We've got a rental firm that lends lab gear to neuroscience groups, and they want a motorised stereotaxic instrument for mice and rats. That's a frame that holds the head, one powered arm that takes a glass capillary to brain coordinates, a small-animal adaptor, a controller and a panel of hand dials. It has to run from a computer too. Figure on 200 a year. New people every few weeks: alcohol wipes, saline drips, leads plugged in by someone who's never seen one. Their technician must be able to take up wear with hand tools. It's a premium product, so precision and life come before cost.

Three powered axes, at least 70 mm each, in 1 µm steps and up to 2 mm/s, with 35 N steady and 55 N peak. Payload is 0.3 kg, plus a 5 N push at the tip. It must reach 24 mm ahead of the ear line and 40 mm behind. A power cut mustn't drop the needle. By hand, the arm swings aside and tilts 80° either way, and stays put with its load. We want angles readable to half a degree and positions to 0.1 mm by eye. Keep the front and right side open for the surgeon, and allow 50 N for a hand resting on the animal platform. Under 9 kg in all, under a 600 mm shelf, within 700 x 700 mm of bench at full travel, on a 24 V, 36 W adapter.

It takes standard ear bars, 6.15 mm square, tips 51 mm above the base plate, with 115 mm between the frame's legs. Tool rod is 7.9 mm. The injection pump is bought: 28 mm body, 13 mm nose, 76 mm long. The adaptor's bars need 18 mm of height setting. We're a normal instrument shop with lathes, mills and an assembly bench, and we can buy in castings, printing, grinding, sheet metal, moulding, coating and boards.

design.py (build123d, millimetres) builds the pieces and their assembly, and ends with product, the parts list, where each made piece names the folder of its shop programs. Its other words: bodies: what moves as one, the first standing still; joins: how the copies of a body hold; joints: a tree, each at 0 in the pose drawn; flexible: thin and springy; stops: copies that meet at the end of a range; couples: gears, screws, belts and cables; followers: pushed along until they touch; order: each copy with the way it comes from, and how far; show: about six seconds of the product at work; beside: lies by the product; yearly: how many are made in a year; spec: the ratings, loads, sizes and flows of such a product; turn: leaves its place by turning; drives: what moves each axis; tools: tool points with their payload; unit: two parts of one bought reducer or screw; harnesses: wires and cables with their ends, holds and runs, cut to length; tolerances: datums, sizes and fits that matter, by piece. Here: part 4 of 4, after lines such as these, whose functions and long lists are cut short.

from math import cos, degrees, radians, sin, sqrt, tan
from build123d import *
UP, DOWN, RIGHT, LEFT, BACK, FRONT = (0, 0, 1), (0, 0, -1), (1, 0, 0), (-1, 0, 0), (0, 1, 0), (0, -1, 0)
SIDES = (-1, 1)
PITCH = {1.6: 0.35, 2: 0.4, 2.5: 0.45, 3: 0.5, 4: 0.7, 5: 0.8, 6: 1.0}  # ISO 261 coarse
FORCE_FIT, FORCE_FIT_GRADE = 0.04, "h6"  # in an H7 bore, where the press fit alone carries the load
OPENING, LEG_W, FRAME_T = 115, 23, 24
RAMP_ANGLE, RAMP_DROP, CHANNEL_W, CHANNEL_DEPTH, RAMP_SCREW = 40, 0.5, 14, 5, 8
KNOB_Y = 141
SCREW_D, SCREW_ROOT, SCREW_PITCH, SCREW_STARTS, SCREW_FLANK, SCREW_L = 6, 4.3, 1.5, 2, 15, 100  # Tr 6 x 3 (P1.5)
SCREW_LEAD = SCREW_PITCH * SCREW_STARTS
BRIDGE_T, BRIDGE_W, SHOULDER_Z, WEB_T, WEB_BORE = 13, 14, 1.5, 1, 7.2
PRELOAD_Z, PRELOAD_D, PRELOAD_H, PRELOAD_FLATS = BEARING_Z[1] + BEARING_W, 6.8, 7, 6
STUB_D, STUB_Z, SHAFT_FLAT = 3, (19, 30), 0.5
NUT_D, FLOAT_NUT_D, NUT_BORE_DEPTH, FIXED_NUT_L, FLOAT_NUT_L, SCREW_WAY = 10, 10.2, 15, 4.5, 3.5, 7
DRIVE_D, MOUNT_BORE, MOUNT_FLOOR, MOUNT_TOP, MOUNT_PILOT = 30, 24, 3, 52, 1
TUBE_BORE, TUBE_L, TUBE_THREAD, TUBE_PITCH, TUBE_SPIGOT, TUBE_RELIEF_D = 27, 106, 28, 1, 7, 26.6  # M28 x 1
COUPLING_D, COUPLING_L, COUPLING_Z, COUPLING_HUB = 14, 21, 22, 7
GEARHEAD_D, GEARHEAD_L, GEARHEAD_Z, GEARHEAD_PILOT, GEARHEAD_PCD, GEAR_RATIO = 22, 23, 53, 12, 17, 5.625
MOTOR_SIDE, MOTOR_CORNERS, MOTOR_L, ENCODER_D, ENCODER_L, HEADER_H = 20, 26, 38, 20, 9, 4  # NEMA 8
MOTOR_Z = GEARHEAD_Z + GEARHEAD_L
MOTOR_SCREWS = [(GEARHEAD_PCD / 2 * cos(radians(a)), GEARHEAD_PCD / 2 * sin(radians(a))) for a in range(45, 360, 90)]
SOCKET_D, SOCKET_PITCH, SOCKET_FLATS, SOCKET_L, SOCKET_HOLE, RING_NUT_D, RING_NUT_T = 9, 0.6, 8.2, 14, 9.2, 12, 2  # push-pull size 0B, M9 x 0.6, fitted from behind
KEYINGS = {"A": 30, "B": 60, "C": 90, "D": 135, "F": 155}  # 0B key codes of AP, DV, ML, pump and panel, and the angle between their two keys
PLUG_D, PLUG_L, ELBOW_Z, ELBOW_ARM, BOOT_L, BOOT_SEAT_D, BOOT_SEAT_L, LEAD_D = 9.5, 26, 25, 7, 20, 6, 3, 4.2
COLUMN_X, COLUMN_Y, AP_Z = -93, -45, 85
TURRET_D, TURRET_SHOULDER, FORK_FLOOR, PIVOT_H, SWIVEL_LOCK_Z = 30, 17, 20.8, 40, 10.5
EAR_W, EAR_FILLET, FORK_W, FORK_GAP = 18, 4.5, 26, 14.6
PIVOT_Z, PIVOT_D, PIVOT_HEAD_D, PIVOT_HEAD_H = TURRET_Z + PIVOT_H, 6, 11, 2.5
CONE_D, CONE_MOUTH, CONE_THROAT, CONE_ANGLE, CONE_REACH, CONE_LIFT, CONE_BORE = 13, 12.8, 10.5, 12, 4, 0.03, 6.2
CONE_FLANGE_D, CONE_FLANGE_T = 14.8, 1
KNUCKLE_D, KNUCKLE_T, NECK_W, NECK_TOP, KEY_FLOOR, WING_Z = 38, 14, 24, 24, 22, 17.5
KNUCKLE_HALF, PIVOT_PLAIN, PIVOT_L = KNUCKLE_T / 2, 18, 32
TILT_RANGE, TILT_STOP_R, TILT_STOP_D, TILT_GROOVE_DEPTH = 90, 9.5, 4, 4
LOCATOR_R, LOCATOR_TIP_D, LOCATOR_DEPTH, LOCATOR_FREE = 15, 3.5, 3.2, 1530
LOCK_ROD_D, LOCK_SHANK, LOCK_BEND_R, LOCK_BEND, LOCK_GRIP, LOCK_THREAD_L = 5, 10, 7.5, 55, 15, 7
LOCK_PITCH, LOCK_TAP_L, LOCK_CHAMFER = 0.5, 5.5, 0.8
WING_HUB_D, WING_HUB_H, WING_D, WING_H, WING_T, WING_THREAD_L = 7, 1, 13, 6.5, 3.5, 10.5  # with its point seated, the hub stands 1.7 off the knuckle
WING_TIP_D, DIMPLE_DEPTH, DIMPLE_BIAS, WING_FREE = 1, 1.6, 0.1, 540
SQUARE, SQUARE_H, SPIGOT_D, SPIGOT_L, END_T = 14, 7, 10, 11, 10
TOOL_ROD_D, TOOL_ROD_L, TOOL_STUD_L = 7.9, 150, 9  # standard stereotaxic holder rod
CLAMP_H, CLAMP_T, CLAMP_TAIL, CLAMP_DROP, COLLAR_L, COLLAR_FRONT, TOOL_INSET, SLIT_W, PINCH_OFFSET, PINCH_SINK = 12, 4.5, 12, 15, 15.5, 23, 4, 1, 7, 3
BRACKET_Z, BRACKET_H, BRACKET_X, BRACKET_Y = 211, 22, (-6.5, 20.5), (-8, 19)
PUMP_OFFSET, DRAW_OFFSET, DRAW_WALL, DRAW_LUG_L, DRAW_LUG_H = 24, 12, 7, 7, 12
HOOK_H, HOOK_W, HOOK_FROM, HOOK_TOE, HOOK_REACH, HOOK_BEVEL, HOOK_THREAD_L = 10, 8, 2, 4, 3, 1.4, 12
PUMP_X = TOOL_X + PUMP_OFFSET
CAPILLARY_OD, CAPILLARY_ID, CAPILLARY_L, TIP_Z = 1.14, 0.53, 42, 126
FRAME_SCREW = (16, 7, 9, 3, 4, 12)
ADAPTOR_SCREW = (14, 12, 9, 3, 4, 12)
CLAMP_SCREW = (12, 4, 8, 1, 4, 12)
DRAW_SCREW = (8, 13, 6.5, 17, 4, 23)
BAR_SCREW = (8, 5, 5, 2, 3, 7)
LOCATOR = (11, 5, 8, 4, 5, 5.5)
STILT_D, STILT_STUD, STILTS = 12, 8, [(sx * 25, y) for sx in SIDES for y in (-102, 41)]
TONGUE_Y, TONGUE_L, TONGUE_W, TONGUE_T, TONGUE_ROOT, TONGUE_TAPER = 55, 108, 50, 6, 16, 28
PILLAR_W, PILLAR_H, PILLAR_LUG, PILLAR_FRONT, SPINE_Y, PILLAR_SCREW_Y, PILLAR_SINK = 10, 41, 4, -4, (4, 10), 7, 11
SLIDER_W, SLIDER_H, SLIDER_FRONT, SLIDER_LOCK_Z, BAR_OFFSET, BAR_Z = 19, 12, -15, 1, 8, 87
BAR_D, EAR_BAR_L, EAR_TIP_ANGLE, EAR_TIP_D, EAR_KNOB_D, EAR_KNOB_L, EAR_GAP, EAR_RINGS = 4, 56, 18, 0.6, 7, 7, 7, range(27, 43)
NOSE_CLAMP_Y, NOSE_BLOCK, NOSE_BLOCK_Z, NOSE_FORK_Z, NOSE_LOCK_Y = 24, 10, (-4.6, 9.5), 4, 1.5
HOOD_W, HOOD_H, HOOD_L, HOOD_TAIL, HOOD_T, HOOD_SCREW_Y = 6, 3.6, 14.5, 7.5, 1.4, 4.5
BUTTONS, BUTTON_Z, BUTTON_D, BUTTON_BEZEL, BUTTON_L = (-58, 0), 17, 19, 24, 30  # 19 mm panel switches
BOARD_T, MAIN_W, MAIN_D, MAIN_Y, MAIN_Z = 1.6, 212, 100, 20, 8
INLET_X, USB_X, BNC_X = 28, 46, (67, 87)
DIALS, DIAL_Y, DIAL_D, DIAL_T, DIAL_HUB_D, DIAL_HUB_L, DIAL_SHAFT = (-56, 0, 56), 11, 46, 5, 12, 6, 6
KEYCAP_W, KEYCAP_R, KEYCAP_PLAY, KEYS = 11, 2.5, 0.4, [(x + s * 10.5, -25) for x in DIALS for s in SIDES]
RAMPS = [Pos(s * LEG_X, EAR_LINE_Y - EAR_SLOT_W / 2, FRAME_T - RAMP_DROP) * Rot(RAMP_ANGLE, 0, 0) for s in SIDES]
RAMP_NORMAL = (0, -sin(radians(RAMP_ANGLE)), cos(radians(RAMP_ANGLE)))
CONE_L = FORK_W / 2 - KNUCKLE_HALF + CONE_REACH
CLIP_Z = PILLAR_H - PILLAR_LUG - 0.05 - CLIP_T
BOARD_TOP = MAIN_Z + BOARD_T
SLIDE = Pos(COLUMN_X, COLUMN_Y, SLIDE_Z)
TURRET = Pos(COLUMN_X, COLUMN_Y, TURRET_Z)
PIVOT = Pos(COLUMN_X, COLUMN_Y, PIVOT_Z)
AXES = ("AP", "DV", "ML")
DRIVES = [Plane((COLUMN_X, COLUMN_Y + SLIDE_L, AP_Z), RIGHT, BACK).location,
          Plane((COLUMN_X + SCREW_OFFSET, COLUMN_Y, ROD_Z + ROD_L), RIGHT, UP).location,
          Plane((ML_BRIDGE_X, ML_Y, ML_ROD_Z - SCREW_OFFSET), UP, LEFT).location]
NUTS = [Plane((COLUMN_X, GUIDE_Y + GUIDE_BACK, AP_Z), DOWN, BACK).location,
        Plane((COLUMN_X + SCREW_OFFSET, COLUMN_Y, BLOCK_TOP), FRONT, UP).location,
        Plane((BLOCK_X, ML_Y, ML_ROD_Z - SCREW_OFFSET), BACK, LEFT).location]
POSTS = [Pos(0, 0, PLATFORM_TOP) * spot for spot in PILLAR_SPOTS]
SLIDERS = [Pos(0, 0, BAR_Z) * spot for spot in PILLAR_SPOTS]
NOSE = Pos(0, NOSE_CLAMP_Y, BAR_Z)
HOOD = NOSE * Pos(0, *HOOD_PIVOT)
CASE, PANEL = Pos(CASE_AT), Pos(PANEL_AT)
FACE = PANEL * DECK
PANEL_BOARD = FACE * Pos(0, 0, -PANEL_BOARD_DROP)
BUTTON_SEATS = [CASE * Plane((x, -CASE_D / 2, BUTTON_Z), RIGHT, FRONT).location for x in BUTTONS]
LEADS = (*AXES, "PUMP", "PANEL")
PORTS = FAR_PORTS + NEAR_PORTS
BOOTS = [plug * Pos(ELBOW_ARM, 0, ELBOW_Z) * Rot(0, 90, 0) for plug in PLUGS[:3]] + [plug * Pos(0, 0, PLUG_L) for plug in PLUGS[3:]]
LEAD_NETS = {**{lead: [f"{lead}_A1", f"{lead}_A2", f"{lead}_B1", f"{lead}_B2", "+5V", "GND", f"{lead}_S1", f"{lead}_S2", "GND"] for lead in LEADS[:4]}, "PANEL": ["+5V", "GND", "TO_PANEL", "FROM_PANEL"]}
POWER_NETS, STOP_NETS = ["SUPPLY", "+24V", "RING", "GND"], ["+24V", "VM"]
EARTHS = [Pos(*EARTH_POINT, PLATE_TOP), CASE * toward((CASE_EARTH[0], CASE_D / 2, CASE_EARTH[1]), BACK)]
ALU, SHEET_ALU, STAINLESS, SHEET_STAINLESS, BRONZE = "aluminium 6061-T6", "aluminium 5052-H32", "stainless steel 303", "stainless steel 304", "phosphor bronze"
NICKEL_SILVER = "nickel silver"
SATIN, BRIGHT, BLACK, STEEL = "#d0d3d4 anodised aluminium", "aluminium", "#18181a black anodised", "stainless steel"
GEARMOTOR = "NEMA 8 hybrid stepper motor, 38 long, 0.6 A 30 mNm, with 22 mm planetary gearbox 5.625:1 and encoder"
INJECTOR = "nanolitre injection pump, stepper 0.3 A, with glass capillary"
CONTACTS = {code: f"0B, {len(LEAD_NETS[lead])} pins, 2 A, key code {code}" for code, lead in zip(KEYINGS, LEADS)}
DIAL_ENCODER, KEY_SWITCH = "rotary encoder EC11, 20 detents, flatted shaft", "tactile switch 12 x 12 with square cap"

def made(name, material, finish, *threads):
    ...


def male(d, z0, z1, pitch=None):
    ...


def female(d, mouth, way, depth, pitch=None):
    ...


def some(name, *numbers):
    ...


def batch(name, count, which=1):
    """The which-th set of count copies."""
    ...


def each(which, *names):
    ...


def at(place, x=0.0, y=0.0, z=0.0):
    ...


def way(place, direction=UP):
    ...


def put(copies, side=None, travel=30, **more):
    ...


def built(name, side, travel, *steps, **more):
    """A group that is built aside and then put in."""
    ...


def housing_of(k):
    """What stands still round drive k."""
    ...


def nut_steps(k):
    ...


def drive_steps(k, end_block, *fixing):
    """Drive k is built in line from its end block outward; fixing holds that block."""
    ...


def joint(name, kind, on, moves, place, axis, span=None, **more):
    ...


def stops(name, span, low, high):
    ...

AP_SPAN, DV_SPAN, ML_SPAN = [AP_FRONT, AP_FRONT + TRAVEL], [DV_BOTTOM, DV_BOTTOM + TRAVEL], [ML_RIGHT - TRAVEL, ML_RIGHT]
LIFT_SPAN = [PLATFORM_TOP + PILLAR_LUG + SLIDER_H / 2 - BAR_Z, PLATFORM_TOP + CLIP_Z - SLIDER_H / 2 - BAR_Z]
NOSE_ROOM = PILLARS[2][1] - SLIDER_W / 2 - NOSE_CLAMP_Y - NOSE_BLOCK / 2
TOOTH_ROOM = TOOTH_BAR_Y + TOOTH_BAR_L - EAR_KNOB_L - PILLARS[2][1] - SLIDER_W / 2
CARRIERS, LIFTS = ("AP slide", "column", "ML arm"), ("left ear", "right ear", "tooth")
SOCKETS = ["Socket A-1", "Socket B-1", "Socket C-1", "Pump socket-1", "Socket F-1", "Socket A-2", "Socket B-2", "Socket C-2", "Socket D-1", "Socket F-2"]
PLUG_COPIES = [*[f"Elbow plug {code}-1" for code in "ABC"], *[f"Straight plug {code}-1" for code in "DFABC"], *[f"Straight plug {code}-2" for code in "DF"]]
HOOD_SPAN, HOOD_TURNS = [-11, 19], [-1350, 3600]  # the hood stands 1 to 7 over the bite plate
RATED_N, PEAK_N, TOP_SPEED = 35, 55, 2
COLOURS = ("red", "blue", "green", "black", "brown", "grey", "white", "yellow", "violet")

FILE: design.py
LEAD_WAYS = {
    "AP": [390, [-170, 290, 60], [-250, 300, 6], [-300, 250, 4], [-299, 170, 12]],
    "DV": [785, [-130, 5, 478], [-160, 40, 425], [-215, 90, 324], [-270, 115, 252], [-315, 140, 190], [-345, 185, 80], [-350, 215, 25], [-349, 190, 6], [-349, 150, 18]],
    "ML": [805, [-332, -15, 200], [-342, 40, 165], [-360, 110, 135], [-385, 205, 100], [-400, 310, 55], [-385, 295, 8], [-374, 160, 14]],
    "PUMP": [825, [20, -35, 410], [55, 0, 390], [48, 30, 340], [17, 80, 280], [-27, 100, 233], [-103, 130, 165], [-160, 160, 88], [-240, 215, 40], [-305, 205, 25], [-324, 150, 26]],
    "PANEL": [190, [-365, 160, 72], [-405, 180, 58], [-420, 160, 35]],
}


def point(place, x=0.0, y=0.0, z=0.0, out=UP):
    return {"at": at(place, x, y, z), "out": way(place, out)}


def cups(k, count):
    """The solder cups behind the k-th socket; the ninth is in the middle."""
    pins = {str(n + 1): at(PORTS[k] * Rot(0, 0, 360 * n / min(count, 8)), 2.2 if n < 8 else 0, 0, -SOCKET_L) for n in range(count)}
    return {"on": SOCKETS[k], "by": "solder", **point(PORTS[k], z=-SOCKET_L, out=DOWN), "pins": pins}


def amps(net):
    return 0.6 if net[-2:] in ("A1", "A2", "B1", "B2") else 1.5 if net in ("SUPPLY", "+24V", "VM") else 0.05


def tail(name, after, nets, size, plug, soldered, *run):
    """Loose wires from a crimp housing to solder cups."""
    wires = [[net, f"plug.{n}", f"cups.{n}", f"{size} {colour}", amps(net)] for n, (net, colour) in enumerate(zip(nets, COLOURS), 1)]
    return {"name": name, "after": after, "ends": {"plug": plug, "cups": soldered}, "runs": [["plug", *run, "cups"]], "wires": wires}


def lead(k, name):
    """The black lead between a drive, the pump or the panel and the controller."""
    nets, code = LEAD_NETS[name], list(KEYINGS)[k]
    ends = {end: {"on": SOCKETS[n], "drawn": f"Plug boot-{n + 1}", "by": f"push-pull {len(nets)}", **point(BOOTS[n], z=BOOT_L), "keyed": f"key code {code}"} for end, n in (("far", k), ("near", k + len(LEADS)))}
    cores = [[net, str(n), str(n), colour, amps(net)] for n, (net, colour) in enumerate(zip(nets, (*COLOURS[:8], "screen")), 1)]
    kind = "4x0.08 black robot cable" if name == "PANEL" else "4x2x0.08 black robot cable, each pair screened"
    return {"name": f"{name} lead", "ends": ends, "runs": [["far", *LEAD_WAYS[name], "near"]], "cables": [{"kind": kind, "d": LEAD_D, "from": "far", "to": "near", "cores": cores}]}


def header(number):
    return {"board": "Main board-1", "ref": f"J{number}"}


def lugs(copy, seat):
    return {"on": copy, "by": "solder", **point(seat, z=-BUTTON_L, out=DOWN), "row": list(RIGHT), "pitch": 3}


def button_loop(x):
    """Slack that lets a button be wired while the cover is off."""
    return at(CASE, x + 14, -16, 36), at(CASE, x + 24, -26, 28), at(CASE, x + 9, -31, 19)


HEADER_Z = MOTOR_Z + MOTOR_L + ENCODER_L + HEADER_H
HARNESSES = [
    *[tail(f"{axis} drive tail", f"@{axis} motor", LEAD_NETS[axis][:8], "AWG28", {"on": f"Motor encoder-{k + 1}", "by": "JST ZH 8", **point(drive, z=HEADER_Z), "row": way(drive, RIGHT)}, cups(k, 8),
           58, *[at(drive * Rot(0, 0, 90 * n), 0, 8.5, HEADER_Z + 9) for n in range(4)]) for k, (axis, drive) in enumerate(zip(AXES, DRIVES))],
    *[tail(f"{name} socket tail", "Ring nut-5", LEAD_NETS[name], "AWG28", {**header(k + 1), "keyed": "reaches only its own header"}, cups(k + len(LEADS), len(LEAD_NETS[name])), 42) for k, name in enumerate(LEADS)],
    tail("Panel tail", "Panel board screw-1", LEAD_NETS["PANEL"], "AWG28", {"board": "Panel board-1", "ref": "J1"}, cups(4, 4), 30),
    tail("Power button tail", "Main board screw-1", POWER_NETS, "AWG24", header(6), lugs("Power button-1", BUTTON_SEATS[0]), 70, *button_loop(BUTTONS[0])),
    tail("Stop button tail", "Main board screw-1", STOP_NETS, "AWG24", header(7), lugs("Stop button-1", BUTTON_SEATS[1]), 70, *button_loop(BUTTONS[1])),
    *[lead(k, name) for k, name in enumerate(LEADS)],
    {"name": "Earth lead",
     "ends": {"plate": {"on": "Earth screw-1", "by": "ring M4", **point(EARTHS[0], out=LEFT), "row": list(UP)}, "case": {"on": "Earth screw-2", "by": "ring M4", "at": at(EARTHS[1]), "out": list(RIGHT), "row": list(BACK)}},
     "runs": [["plate", 180, [-160, 165, 3], [-165, 90, 3], "case"]], "wires": [["EARTH", "plate.1", "case.1", "0.75 mm2 black"]]},
    {"name": "Supply lead", "ends": {"plug": {"on": "Main board-1", "by": "barrel", **point(CASE, INLET_X, MAIN_Y + MAIN_D / 2 + 1, BOARD_TOP + 5.5, BACK)}, "adapter": {"by": "open", "at": [-275, 235, 2], "out": list(FRONT)}}, "runs": [["plug", 175, "adapter"]],
     "cables": [{"kind": "2x0.5 black cable", "d": 3.5, "from": "plug", "to": "adapter", "cores": [["VIN", "1", "1", "red", 1.5], ["GND", "2", "2", "black", 1.5]]}]},
    {"name": "USB lead", "ends": {"plug": {**header(9), "by": "USB-B", **point(CASE, USB_X, MAIN_Y + MAIN_D / 2 + 1, BOARD_TOP + 5.5, BACK)}, "computer": {"by": "open", "at": [195, 68, 2.2], "out": [-0.8, 0.6, 0]}},
     "runs": [["plug", 525, [-245, 135, 10], [-190, 168, 12], [-120, 174, 23], [0, 182, 22.5], [70, 170, 22.5], [120, 126, 23], "computer"]],
     "cables": [{"kind": "black USB cable", "d": 4, "from": "plug", "to": "computer", "amps": 0.1}]},
]

product = {
    "name": "Motorized stereotaxic instrument",
    "yearly": 200,
    "pieces": {
        **made("Base plate", ALU, SATIN), **made("Rating plate", SHEET_STAINLESS, STEEL), **made("Frame spacer", ALU, SATIN),
        **made("U frame", ALU, SATIN, female(4, (0, KNOB_Y, FRAME_T - TONGUE_T), DOWN, 9), *[female(4, at(ramp, 0, -RAMP_SCREW), way(ramp, DOWN), 10.5) for ramp in RAMPS]),
        **made("Pressure plate", SHEET_STAINLESS, STEEL), **made("Frame screw", STAINLESS, STEEL, male(4, 0, -FRAME_SCREW[5])), **made("Vernier plate", SHEET_STAINLESS, STEEL),
        **made("AP guide", ALU, SATIN), **made("Gib", "brass C360", "brass"), **made("AP slide", STAINLESS, STEEL), **made("AP end block", ALU, SATIN),
        **made("Swivel seat", NICKEL_SILVER, "nickel"), **made("Lock pad", "brass C360", "brass"), **made("Degree band", SHEET_ALU, SATIN),
        **made("Turret", STAINLESS, STEEL, female(LOCK_ROD_D, (-TURRET_D / 2, 0, SWIVEL_LOCK_Z), RIGHT, LOCK_TAP_L, LOCK_PITCH), female(LOCATOR[4], (0, FORK_W / 2, PIVOT_H - LOCATOR_R), FRONT, 6)),
        **made("Front cone", NICKEL_SILVER, "nickel"), **made("Rear cone", NICKEL_SILVER, "nickel", female(PIVOT_D, (0, 0, CONE_L), DOWN, CONE_L + CONE_FLANGE_T)),
        **made("Swivel lock", SHEET_STAINLESS, STEEL, male(LOCK_ROD_D, 0, LOCK_THREAD_L, LOCK_PITCH)), **made("Knuckle", STAINLESS, STEEL, female(4, (-NECK_W / 2, 0, WING_Z), RIGHT, 7)),
        **made("Pivot bolt", STAINLESS, STEEL, male(PIVOT_D, -PIVOT_PLAIN, -PIVOT_L)), **made("Tilt lever", STAINLESS, STEEL),
        **made("Locator", STAINLESS, STEEL, male(5, 0, -LOCATOR[5])), **made("Wing screw", STAINLESS, STEEL, male(4, 0, -WING_THREAD_L)),
        **made("Column foot", ALU, SATIN), **made("Scale rod", STAINLESS, STEEL), **made("Guide rod", STAINLESS, STEEL), **made("Bridge", ALU, SATIN),
        **made("Arm end", ALU, SATIN, female(4, (CLAMP_DROP, 0, 0), UP, END_T)), **made("Cross block", ALU, SATIN), **made("Vernier strip", SHEET_STAINLESS, STEEL),
        **made("Large bush", BRONZE, "bronze"), **made("Small bush", BRONZE, "bronze"),
        **made("Fixed nut", BRONZE, "bronze"), **made("Nut spring", SHEET_STAINLESS, STEEL),
        **made("Sliding nut", BRONZE, "bronze"), **made("Bearing spacer", STAINLESS, STEEL),
        **made("Lead screw", STAINLESS, STEEL, male(4, PRELOAD_Z - 1, STUB_Z[0])),
        **made("Preload nut", "brass C360", "brass", female(4, (0, 0, 0), UP, PRELOAD_H)), **made("Motor mount", ALU, SATIN),
        **made("Motor flange", ALU, BRIGHT, male(TUBE_THREAD, MOUNT_TOP, MOUNT_TOP + TUBE_SPIGOT, TUBE_PITCH)),
        **made("Motor tube", ALU, BRIGHT, female(TUBE_THREAD, (0, 0, 0), UP, TUBE_SPIGOT + 2, TUBE_PITCH)),
        **made("Drive cap", ALU, BLACK),
        **made("Tool clamp", ALU, SATIN), **made("Clamp screw", STAINLESS, STEEL, male(4, 0, -CLAMP_SCREW[5])), **made("Tool rod", STAINLESS, STEEL, male(5, 0, -TOOL_STUD_L)),
        **made("Pump bracket", ALU, SATIN, female(5, (0, 0, BRACKET_H / 2), DOWN, TOOL_STUD_L + 1.5)), **made("Pump hook", ALU, SATIN, female(4, (HOOK_FROM, DRAW_OFFSET, 0), RIGHT, HOOK_THREAD_L)),
        **made("Draw screw", STAINLESS, STEEL, male(4, 0, -DRAW_SCREW[5])),
        **made("Platform", ALU, BLACK, *[female(5, (x, y, 0), UP, STILT_STUD + 1.5) for x, y in STILTS]), **made("Platform leg", ALU, BLACK, male(5, 0, -STILT_STUD)),
        **made("Tongue", ALU, BLACK), **made("Adaptor screw", STAINLESS, STEEL, male(4, 0, -ADAPTOR_SCREW[5])), **made("Pillar", ALU, BLACK),
        **made("Slider", ALU, BLACK, female(4, (0, 0, SLIDER_H / 2), DOWN, SLIDER_H), female(3, (0, SLIDER_FRONT, 0), BACK, 5),
               *[female(3, (s * SLIDER_W / 2, sum(SPINE_Y) / 2, SLIDER_LOCK_Z), (-s, 0, 0), (SLIDER_W - PILLAR_W) / 2) for s in SIDES]),
        **made("Lift screw", STAINLESS, "blackened steel", male(4, PILLAR_LUG, CLIP_Z)), **made("Ear bar", ALU, BLACK), **made("Tooth bar", STAINLESS, STEEL),
        **made("Nose clamp", STAINLESS, STEEL, female(3, (NOSE_BLOCK / 2, NOSE_LOCK_Y, 0), LEFT, 3)), **made("Nose hood", STAINLESS, STEEL, female(3, (0, HOOD_SCREW_Y, HOOD_H / 2), DOWN, HOOD_H)),
        **made("Bar screw", STAINLESS, STEEL, male(3, 0, -BAR_SCREW[5])), **made("Slider lock", STAINLESS, "blackened steel", male(3, 0, -BAR_SCREW[5])),
        **made("Case tray", SHEET_ALU, "#aeb4bf paint"), **made("Case cover", SHEET_ALU, "#aeb4bf paint"), **made("Lamp pane", "acrylic", "#10141c plastic"),
        **made("Main board", "FR4", "green"), **made("Panel shell", "ABS", "#e4e6e3 plastic"), **made("Panel floor", SHEET_ALU, BRIGHT), **made("Panel board", "FR4", "green"), **made("Dial", ALU, BLACK),
        **{name: {"bought": size} for name, size in {
            "Foot screw": "ISO7045 M4x8", "Spacer bolt": "ISO4762 M6x45", "Vernier screw": "ISO7045 M2x4", "Guide bolt": "ISO4762 M5x16", "Gib screw": "ISO4026 M3x6", "Dowel": "ISO2338 3x8",
            "Block screw": "ISO4762 M3x12", "Seat bolt": "ISO4762 M5x12", "Rod screw": "ISO4026 M3x3", "Key pin": "ISO2338 2x14", "Bearing inner": "BEARING 684", "Bearing outer": "BEARING 684",
            "Mount screw": "ISO4762 M2.5x8", "Coupling screw": "ISO4026 M3x3", "Flange screw": "ISO4026 M3x4", "Motor screw": "ISO4762 M2x10", "Pinch screw": "ISO4762 M3x12",
            "Tongue screw": "ISO4762 M4x16", "Pillar screw": "ISO4762 M3x16", "Pillar dowel": "ISO2338 2x4", "E clip": "DIN6799 3.2", "Case foot": "FOOT 12x4", "Standoff": "STANDOFF M3x8",
            "Main board screw": "ISO7045 M3x6", "Clinch nut": "CLINCH M3", "Case screw": "ISO7045 M3x6", "Earth screw": "ISO7045 M4x6", "Earth nut": "CLINCH M4", "Insert": "INSERT M4x6",
            "Panel screw": "ISO7045 M4x10", "Panel board screw": "TAPPING 2.9x9.5", "Tilt dowel": "ISO2338 4x10", "Nose pin": "ISO2338 2x10",
            "Bush screw": "ISO4026 M3x3", "Dial screw": "ISO4026 M2.5x6", "Leg screw": "ISO4026 M3x4", "Band screw": "ISO7045 M2x4", "Strip screw": "ISO7045 M1.6x3"}.items()},
        "Tube screw": {"bought": "countersunk cross-head screw M2 x 5, stainless", "finish": STEEL, "grams": 0.2, "threads": [male(2, -1.2, -5)]},
        "Wave spring": {"bought": "nested wave spring washer for a 9 mm bearing, 50 N at 1.2", "material": "stainless spring steel 301", "finish": STEEL, "grams": 0.07, "flexible": True},
        "Thrust bearing": {"bought": "thrust ball bearing F6-12M, 6 x 12 x 4.5", "finish": STEEL, "grams": 2.2},
        "Rubber foot": {"bought": "screw-on rubber foot 20 x 10", "material": "rubber", "finish": "black rubber", "grams": 3},
        "Coupling": {"bought": "bellows coupling 14 x 21, bores 3 and 4", "material": ALU, "finish": BRIGHT, "grams": 7,
                     "threads": [female(3, (0, -COUPLING_D / 2, z), BACK, 5) for z in (COUPLING_HUB / 2, COUPLING_L - COUPLING_HUB / 2)]},
        "Gearhead case": {"bought": GEARMOTOR, "finish": "steel", "grams": 31, "threads": [female(2, (x, y, 0), UP, 4.5) for x, y in MOTOR_SCREWS]},
        "Gearhead output": {"bought": GEARMOTOR, "finish": "steel", "grams": 12},
        "Motor stator": {"bought": GEARMOTOR, "finish": "blackened steel", "grams": 63},
        "Motor rotor": {"bought": GEARMOTOR, "finish": "steel", "grams": 17},
        "Motor encoder": {"bought": GEARMOTOR, "finish": "black plastic", "grams": 5},
        "Pump body": {"bought": INJECTOR, "material": ALU, "finish": SATIN, "grams": 110},
        "Pump cap": {"bought": INJECTOR, "material": ALU, "finish": BLACK, "grams": 4},
        "Pump collet": {"bought": INJECTOR, "material": ALU, "finish": BRIGHT, "grams": 2},
        "Pump socket": {"bought": INJECTOR, "finish": "chrome", "grams": 5},
        "Capillary": {"bought": INJECTOR, "material": "glass", "finish": "clear", "grams": 0.1},
        "Power button": {"bought": "latching metal push-button switch 19 mm, 24 V 3 A, green ring lamp", "finish": "#4fd6b0 plastic", "grams": 18, "threads": [male(BUTTON_D, 0, -18, 1)]},
        "Stop button": {"bought": "latching metal push-button stop switch 19 mm, 24 V 3 A, normally closed", "finish": STEEL, "grams": 18, "threads": [male(BUTTON_D, 0, -18, 1)]},
        "Button nut": {"bought": "panel nut M19 x 1", "finish": "nickel", "grams": 3, "threads": [female(BUTTON_D, (0, 0, 0), UP, 3, 1)]},
        "Dial encoder": {"bought": DIAL_ENCODER, "finish": "zinc steel", "grams": 3},
        "Encoder shaft": {"bought": DIAL_ENCODER, "finish": BRIGHT, "grams": 1},
        "Key switch": {"bought": KEY_SWITCH, "finish": "black plastic", "grams": 1},
        "Key cap": {"bought": KEY_SWITCH, "finish": "white plastic", "grams": 0.5},
        "Light pipe": {"bought": "press-fit light pipe 5 x 16 with domed lens", "material": "PC", "finish": "#d8f5e4 plastic", "grams": 0.5},
        **{f"Socket {code}": {"bought": f"push-pull back-panel socket {contacts}", "finish": "chrome", "grams": 5, "threads": [male(SOCKET_D, RING_NUT_T, -12, SOCKET_PITCH)]} for code, contacts in CONTACTS.items()},
        "Ring nut": {"bought": "slotted round nut M9 x 0.6", "finish": "chrome", "grams": 0.7, "threads": [female(SOCKET_D, (0, 0, 0), UP, RING_NUT_T, SOCKET_PITCH)]},
        "Socket nut": {"bought": "panel nut M9 x 0.6", "finish": "nickel", "grams": 0.7, "threads": [female(SOCKET_D, (0, 0, 0), UP, 2, SOCKET_PITCH)]},
        **{f"Elbow plug {code}": {"bought": f"push-pull elbow plug {CONTACTS[code]}", "finish": "chrome", "grams": 14} for code in "ABC"},
        **{f"Straight plug {code}": {"bought": f"push-pull plug {contacts}", "finish": "chrome", "grams": 10} for code, contacts in CONTACTS.items()},
        "Plug boot": {"bought": "bend relief, size 0B", "material": "rubber", "finish": "black rubber", "grams": 0.5},
    },
    "bodies": {
        "frame": ["Base plate-1"],
        "AP slide": each(1, "AP slide", "AP end block", "Swivel seat", "Seat bolt") + batch("Dowel", 2) + batch("Block screw", 2) + housing_of(1),
        "turret": each(1, "Turret", "Degree band", "Band screw", "Lock pad", "Swivel lock", "Front cone", "Rear cone", "Thrust bearing", "Pivot bolt", "Tilt lever", "Tilt dowel"),
        "locator": ["Locator-1"],
        "knuckle": ["Knuckle-1"], "wing screw": ["Wing screw-1"],
        "column": each(1, "Column foot", "Scale rod", "Guide rod", "Bridge") + batch("Rod screw", 4) + housing_of(2),
        "cross block": ["Cross block-1", *batch("Large bush", 4), *batch("Small bush", 2), *batch("Bush screw", 6), *batch("Vernier strip", 2), *batch("Strip screw", 4),
                        *[c for k in (2, 3) for c in each(k, "Fixed nut", "Nut spring", "Sliding nut", "Key pin")]],
        "ML arm": (each(2, "Scale rod", "Guide rod", "Bridge") + batch("Rod screw", 4, 2) + housing_of(3)
                   + each(1, "Arm end", "Tool clamp", "Clamp screw", "Pinch screw", "Tool rod", "Pump bracket", "Pump hook", "Draw screw", "Pump body", "Pump cap", "Pump collet", "Capillary", "Pump socket", "Straight plug D") + ["Plug boot-4"]),
        **{f"{axis} screw": each(k, "Lead screw", "Bearing spacer", "Preload nut", "Coupling", "Gearhead output") + batch("Bearing inner", 2, k) + batch("Coupling screw", 2, k) for k, axis in enumerate(AXES, 1)},
        **{f"{axis} rotor": [f"Motor rotor-{k}"] for k, axis in enumerate(AXES, 1)},
        **{f"{axis} dial": each(k, "Dial", "Dial screw", "Encoder shaft") for k, axis in enumerate(AXES, 1)},
        **{f"{lift} slider": each(k, "Slider", "Bar screw", "Slider lock") for k, lift in enumerate(LIFTS, 1)},
        **{f"{lift} knob": each(k, "Lift screw", "E clip") for k, lift in enumerate(LIFTS, 1)},
        "left ear bar": ["Ear bar-1"], "right ear bar": ["Ear bar-2"], "tooth bar": ["Tooth bar-1"], "nose clamp": ["Nose clamp-1", "Bar screw-4", *batch("Nose pin", 2)],
        "nose hood": ["Nose hood-1"], "hood screw": ["Bar screw-5"],
    },

    "joins": [
        ["Rating plate-1", "Base plate-1", "glue"], ["Dowel-1", "AP slide-1", "press"], ["Dowel-2", "AP slide-1", "press"], ["Tilt dowel-1", "Turret-1", "press"],
        ["Front cone-1", "Turret-1", "press"], ["Rear cone-1", "Turret-1", "press"], ["Tilt lever-1", "Pivot bolt-1", "press"], ["Tool clamp-1", "Tool rod-1", "clamp"], ["Pump bracket-1", "Pump body-1", "clamp"],
        *[[copy, "Nose clamp-1", "glue"] for copy in batch("Nose pin", 2)],
        *[[copy, "AP guide-1", "glue"] for copy in batch("Gib screw", 3)],  # thread locker keeps the gib's setting
        *[[bush, "Cross block-1", "press"] for bush in batch("Large bush", 4) + batch("Small bush", 2)],
        *[[copy, "Cross block-1", "glue"] for copy in batch("Bush screw", 6)],  # thread locker keeps the bushes' setting
        *[[f"{name}-{k}", host, how] for k, host in enumerate(("AP guide-1", "Cross block-1", "Cross block-1"), 1) for name, how in (("Fixed nut", "press"), ("Key pin", "glue"))],
        *[[*each(k, "Preload nut", "Lead screw"), "glue"] for k in (1, 2, 3)],  # thread locker
        *[[copy, "Case tray-1", "glue"] for copy in batch("Case foot", 4)], *[[copy, "Case tray-1", "press"] for copy in batch("Standoff", 6) + ["Earth nut-1"]],
        *[[copy, "Case cover-1", "press"] for copy in batch("Clinch nut", 4)], *[[copy, "Panel shell-1", "press"] for copy in batch("Insert", 4)],  # the knurled inserts are melted in
        *[[copy, "Panel board-1", "solder"] for copy in batch("Dial encoder", 3) + batch("Key switch", len(KEYS))],
        ["Light pipe-1", "Panel shell-1", "press"], *[[copy, "Case cover-1", "rests"] for copy in batch("Rubber foot", 4, 2)],
        *[[plug, port, "snap"] for plug, port in zip(PLUG_COPIES, SOCKETS)], *[[f"Plug boot-{k}", plug, "press"] for k, plug in enumerate(PLUG_COPIES, 1)],
    ],
    "tolerances": {
        name: {"features": [{"at": [-(d + FORCE_FIT) / 2, 0, seat / 2], "size": FORCE_FIT_GRADE, "ra": 0.8}]}
        for name, d, seat in (("Fixed nut", NUT_D, FIXED_NUT_L), ("Front cone", CONE_D, CONE_L - CONE_REACH), ("Rear cone", CONE_D, CONE_L - CONE_REACH))
    },
    "joints": [
        joint("AP", "slide", "frame", "AP slide", SLIDE, BACK, AP_SPAN),
        joint("swivel", "hinge", "AP slide", "turret", TURRET, UP, [-180, 180], holds_by=["Lock pad-1", "Swivel seat-1"]),
        joint("locator", "screw", "turret", "locator", PIVOT * Pos(0, FORK_W / 2, -LOCATOR_R), BACK, [0, 2160], pitch=PITCH[5], comes_out=True),
        joint("tilt", "hinge", "turret", "knuckle", PIVOT, BACK, [-TILT_RANGE, TILT_RANGE], holds_by=["Front cone-1", "Knuckle-1"], after={"locator": LOCATOR_FREE, "wing screw": WING_FREE, "index.slide": 3, "index.turn": -90}),
        joint("wing screw", "screw", "knuckle", "wing screw", PIVOT * Pos(-NECK_W / 2, 0, WING_Z), LEFT, [0, 3960], pitch=PITCH[4], comes_out=True),
        joint("index", "turn-slide", "knuckle", "column", PIVOT * Pos(0, 0, KEY_FLOOR), UP, {"slide": [0, SPIGOT_L - 1], "turn": [-90, 0]}, comes_out=True, holds_by=["Wing screw-1", "Column foot-1"], after={"wing screw": WING_FREE, "index.slide": 3}),
        joint("DV", "slide", "column", "cross block", NUTS[1], UP, DV_SPAN),
        joint("ML", "slide", "cross block", "ML arm", NUTS[2], RIGHT, ML_SPAN),
        *[joint(f"{axis} {part}", "hinge", carrier, f"{axis} {part}", drive * Pos(0, 0, z), way(drive))
          for axis, carrier, drive in zip(AXES, CARRIERS, DRIVES) for part, z in (("screw", BRIDGE_T / 2), ("rotor", MOTOR_Z + MOTOR_L / 2))],
        *[joint(f"{axis} dial", "hinge", "frame", f"{axis} dial", PANEL_BOARD * Pos(x, DIAL_Y, 7), way(FACE)) for axis, x in zip(AXES, DIALS)],
        *[joint(f"{lift} lift", "slide", "frame", f"{lift} slider", place, UP, LIFT_SPAN, holds_by=each(k, "Slider lock", "Pillar")) for k, (lift, place) in enumerate(zip(LIFTS, SLIDERS), 1)],
        *[joint(f"{lift} knob", "hinge", "frame", f"{lift} knob", place, UP) for lift, place in zip(LIFTS, SLIDERS)],
        # The round bars also turn until their screws are tight
        *[joint(f"{LIFTS[k - 1]} bar", "slide", f"{LIFTS[k - 1]} slider", f"{LIFTS[k - 1]} bar", SLIDERS[k - 1] * Pos(0, -BAR_OFFSET), (s, 0, 0), [-EAR_GAP, 12], comes_out=True, holds_by=each(k, "Bar screw", "Ear bar"))
          for k, s in enumerate(SIDES, 1)],
        joint("tooth bar", "slide", "tooth slider", "tooth bar", SLIDERS[2] * Pos(0, -BAR_OFFSET), FRONT, [-NOSE_ROOM, TOOTH_ROOM], holds_by=["Bar screw-3", "Tooth bar-1"]),
        joint("nose clamp", "slide", "tooth bar", "nose clamp", NOSE, FRONT, [-NOSE_ROOM, 21], comes_out=True, holds_by=["Bar screw-4", "Tooth bar-1"]),
        joint("nose hood", "hinge", "nose clamp", "nose hood", HOOD, RIGHT, HOOD_SPAN),
        joint("hood screw", "screw", "nose hood", "hood screw", HOOD * Pos(0, HOOD_SCREW_Y), UP, HOOD_TURNS, pitch=PITCH[3], comes_out=True),
    ],
    "stops": [
        *stops("AP", AP_SPAN, ["AP end block-1", "AP guide-1"], ["Dowel-1", "AP guide-1"]),
        *stops("DV", DV_SPAN, ["Cross block-1", "Column foot-1"], ["Cross block-1", "Bridge-1"]),
        *stops("ML", ML_SPAN, ["Arm end-1", "Cross block-1"], ["Bridge-2", "Cross block-1"]),
        *stops("tilt", [-TILT_RANGE, TILT_RANGE], ["Knuckle-1", "Tilt dowel-1"], ["Knuckle-1", "Tilt dowel-1"]),
        *[stop for k, lift in enumerate(LIFTS, 1) for stop in stops(f"{lift} lift", LIFT_SPAN, each(k, "Slider", "Pillar"), each(k, "Slider", "E clip"))],
        *[stop for lift in LIFTS[:2] for stop in stops(f"{lift} bar", [-EAR_GAP], batch("Ear bar", 2), None)],
        *stops("tooth bar", [-NOSE_ROOM, TOOTH_ROOM], ["Nose clamp-1", "Slider-3"], ["Tooth bar-1", "Slider-3"]),
        *stops("nose clamp", [-NOSE_ROOM], ["Nose clamp-1", "Slider-3"], None),
    ],
    "followers": [{"joint": "nose hood", "between": ["Bar screw-5", "Nose clamp-1"], "toward": -1}],
    "couples": [
        *[{"follows": f"{axis} screw", "drive": axis, "ratio": sign * 360 / SCREW_LEAD, "starts": SCREW_STARTS, "between": each(k, "Lead screw", "Fixed nut")}
          for k, (axis, sign) in enumerate(zip(AXES, (1, -1, -1)), 1)],
        *[{"follows": f"{axis} rotor", "drive": f"{axis} screw", "ratio": GEAR_RATIO, "between": each(k, "Motor rotor", "Gearhead output"), "unit": True} for k, axis in enumerate(AXES, 1)],
        *[{"follows": f"{lift} knob", "drive": f"{lift} lift", "ratio": -360 / PITCH[4], "between": each(k, "Lift screw", "Slider")} for k, lift in enumerate(LIFTS, 1)],
    ],
    "drives": [{"joint": axis, "by": each(k, "Motor stator", "Motor rotor"), "rated": RATED_N, "peak": PEAK_N, "speed": TOP_SPEED, "brake": False} for k, axis in enumerate(AXES, 1)],
    "tools": [{"on": "Capillary-1", "at": [PUMP_X, COLUMN_Y, TIP_Z], "payload_kg": 0.3}],
    "harnesses": HARNESSES,
    "order": [
        put("Base plate-1"), put(batch("Rubber foot", 4), DOWN), put(batch("Foot screw", 4), DOWN), put("Rating plate-1", UP), put(batch("Frame spacer", 3), UP), put("U frame-1", UP),
        put(batch("Spacer bolt", 3), DOWN, 60), put(batch("Pressure plate", 2), RAMP_NORMAL), put(batch("Frame screw", 2), RAMP_NORMAL), put(batch("Vernier plate", 2), UP), put(batch("Vernier screw", 4), UP),
        *built("guide", LEFT, 30, put("AP guide-1"), *nut_steps(1), put("Vernier plate-3", UP), put(some("Vernier screw", 5, 6), UP)), put(batch("Guide bolt", 2), LEFT, 50),
        *built("slide", FRONT, 90, put("AP slide-1"), put("Dowel-1", DOWN), put("Dowel-2", UP), put("Swivel seat-1", UP), put("Seat bolt-1", DOWN)),
        put("Gib-1", BACK, 90), put(batch("Gib screw", 3), LEFT),
        *drive_steps(1, "AP end block-1", put(batch("Block screw", 2), BACK)),
        *built("turret", UP, 30, put("Turret-1"), put("Knuckle-1", UP, 40), put("Tilt dowel-1", BACK), put("Rear cone-1", BACK), put("Front cone-1", FRONT),
               *built("pivot", FRONT, 40, put("Pivot bolt-1"), put("Tilt lever-1", FRONT), put("Thrust bearing-1", BACK, 40)), put("Locator-1", BACK), put("Degree band-1", DOWN), put("Band screw-1", BACK)),
        put("Lock pad-1", LEFT), put("Swivel lock-1", LEFT), put("Column foot-1", UP), put("Wing screw-1", LEFT), put(each(1, "Scale rod", "Guide rod"), UP), put(batch("Rod screw", 2), FRONT),
        *built("cross block", UP, 100, put("Cross block-1"), *[put(f"Large bush-{k}", side) for k, side in enumerate((UP, DOWN, LEFT, RIGHT), 1)],
               put("Small bush-1", UP), put("Small bush-2", LEFT), *nut_steps(2), *nut_steps(3),
               *[put(copies, side) for k, side in enumerate((FRONT, UP), 1) for copies in (f"Vernier strip-{k}", batch("Strip screw", 2, k))]),
        *drive_steps(2, "Bridge-1", put(batch("Rod screw", 2, 2), FRONT), put(batch("Bush screw", 3), FRONT)),
        *built("arm rods", RIGHT, 110, put("Arm end-1"), put(each(2, "Scale rod", "Guide rod"), LEFT), put(batch("Rod screw", 2, 4), FRONT)),
        *drive_steps(3, "Bridge-2", put(batch("Rod screw", 2, 3), FRONT), put(batch("Bush screw", 3, 2), BACK)),
        *built("adaptor", UP, 60, put("Platform-1"), put(batch("Platform leg", 4), DOWN), put("Leg screw-1", FRONT), put("Tongue-1", UP), put(batch("Tongue screw", 2), DOWN), put(batch("Pillar dowel", 6), UP),
               *[step for k, post in enumerate(POSTS, 1) for step in built(f"{LIFTS[k - 1]} post", UP, 50, put(f"Pillar-{k}"), put(f"Slider-{k}", way(post, FRONT)), put(f"Lift screw-{k}", UP, 50), put(f"E clip-{k}", way(post, FRONT)))],
               put(batch("Pillar screw", 3), DOWN), put("Ear bar-1", LEFT, 40), put("Ear bar-2", RIGHT, 40),
               *built("nose clamp", UP, 30, put("Nose clamp-1"), put("Nose hood-1", UP), put(batch("Nose pin", 2), RIGHT), put("Bar screw-4", RIGHT), put("Bar screw-5", UP)), put("Tooth bar-1", BACK, 60),
               put(batch("Bar screw", 2), FRONT), put("Bar screw-3", RIGHT), put("Slider lock-1", LEFT), put("Slider lock-2", RIGHT), put("Slider lock-3", BACK)),
        put("Adaptor screw-1", UP), put("Tool clamp-1", RIGHT), put("Clamp screw-1", RIGHT),
        *built("holder", RIGHT, 50, put("Pump bracket-1"), put("Pump hook-1", RIGHT), put("Draw screw-1", LEFT)), put("Tool rod-1", UP, 60), put("Pinch screw-1", FRONT),
        put(each(1, "Pump body", "Pump cap", "Pump collet", "Capillary", "Pump socket"), UP, 150),
        *built("controller", LEFT, 60, put("Case tray-1"), put(batch("Standoff", 6), DOWN), put("Earth nut-1", FRONT, 10), put(batch("Case foot", 4), DOWN), put("Main board-1", path=[[0, -23, 0], [0, 0, 50]]), put(batch("Main board screw", 6), UP, 50),
               *[step for k, name in enumerate(LEADS, 5) for step in built(f"{name} socket", FRONT, 15, put(SOCKETS[k]), put(f"Socket nut-{k}", BACK))], put(some("Ring nut", *range(5, 10)), BACK, 15),
               *built("cover", FRONT, 150, put("Case cover-1"), put(batch("Clinch nut", 2), UP, 10), put(batch("Clinch nut", 2, 2), FRONT, 10), put("Lamp pane-1", BACK),
                      put(each(1, "Power button", "Stop button"), FRONT, 40), put(batch("Button nut", 2), BACK)),
               put(batch("Case screw", 2), DOWN), put(batch("Case screw", 2, 2), BACK)),
        *built("dial panel", UP, 30, put("Panel shell-1"), put(batch("Insert", 4), DOWN), put("Light pipe-1", way(FACE)),
               *built("panel's socket", way(PORTS[4], DOWN), 15, put(SOCKETS[4]), put("Socket nut-4", way(PORTS[4]))), put("Ring nut-4", way(PORTS[4]), 15),
               *built("keyboard", way(FACE, DOWN), 50, put("Panel board-1"), *[put(each(k, "Dial encoder", "Encoder shaft"), way(FACE)) for k in (1, 2, 3)],
                      *[put(each(k + 1, "Key switch", "Key cap"), way(FACE)) for k in range(len(KEYS))]),
               put(batch("Panel board screw", 6), way(FACE, DOWN)), put(batch("Dial", 3), way(FACE)), put(batch("Dial screw", 3), way(FACE, BACK)),
               put("Panel floor-1", DOWN), put(batch("Rubber foot", 4, 2), DOWN), put(batch("Panel screw", 4), DOWN)),
        *[step for k, (plug, port, tail_end) in enumerate(zip(PLUG_COPIES, PORTS, BOOTS), 1) for step in built(f"lead end {k}", way(port), 15, put(plug), put(f"Plug boot-{k}", way(tail_end), 10))],
        put("Earth screw-1", UP, 15), put("Earth screw-2", BACK, 15),
    ],
    "show": [
        {"move": {"hood screw": -360}, "seconds": 0.4}, {"move": {"AP": 42, "ML": -6, "AP dial": 180, "ML dial": -60}, "seconds": 1.2}, {"move": {"DV": -33, "DV dial": -180}, "seconds": 1},
        {"move": {"DV": -26}, "seconds": 0.4}, {"move": {"AP": 40, "ML": -4}, "seconds": 0.4}, {"move": {"DV": -37}, "seconds": 0.7},
        {"move": {"DV": 25, "DV dial": 90}, "seconds": 1.2}, {"move": {"AP": -10, "ML": 38, "AP dial": 0, "ML dial": 120}, "seconds": 1.2},
        {"move": {"swivel": -35}, "seconds": 0.8}, {"move": {"locator": LOCATOR_FREE}, "seconds": 0.3}, {"move": {"tilt": -15}, "seconds": 0.7},
        {"move": {"swivel": 0, "tilt": 0, "AP": 0, "ML": 0, "DV": 0}, "seconds": 1.2}, {"move": {"locator": 0, "hood screw": 0}, "seconds": 0.3},
    ],
    "beside": ["Case tray-1"],
    "spec": {"grams": 7700, "volts": 24, "watts": 36},  # the mass is an estimate: 6.5 kg for the instrument and 1.2 kg for controller and panel
}
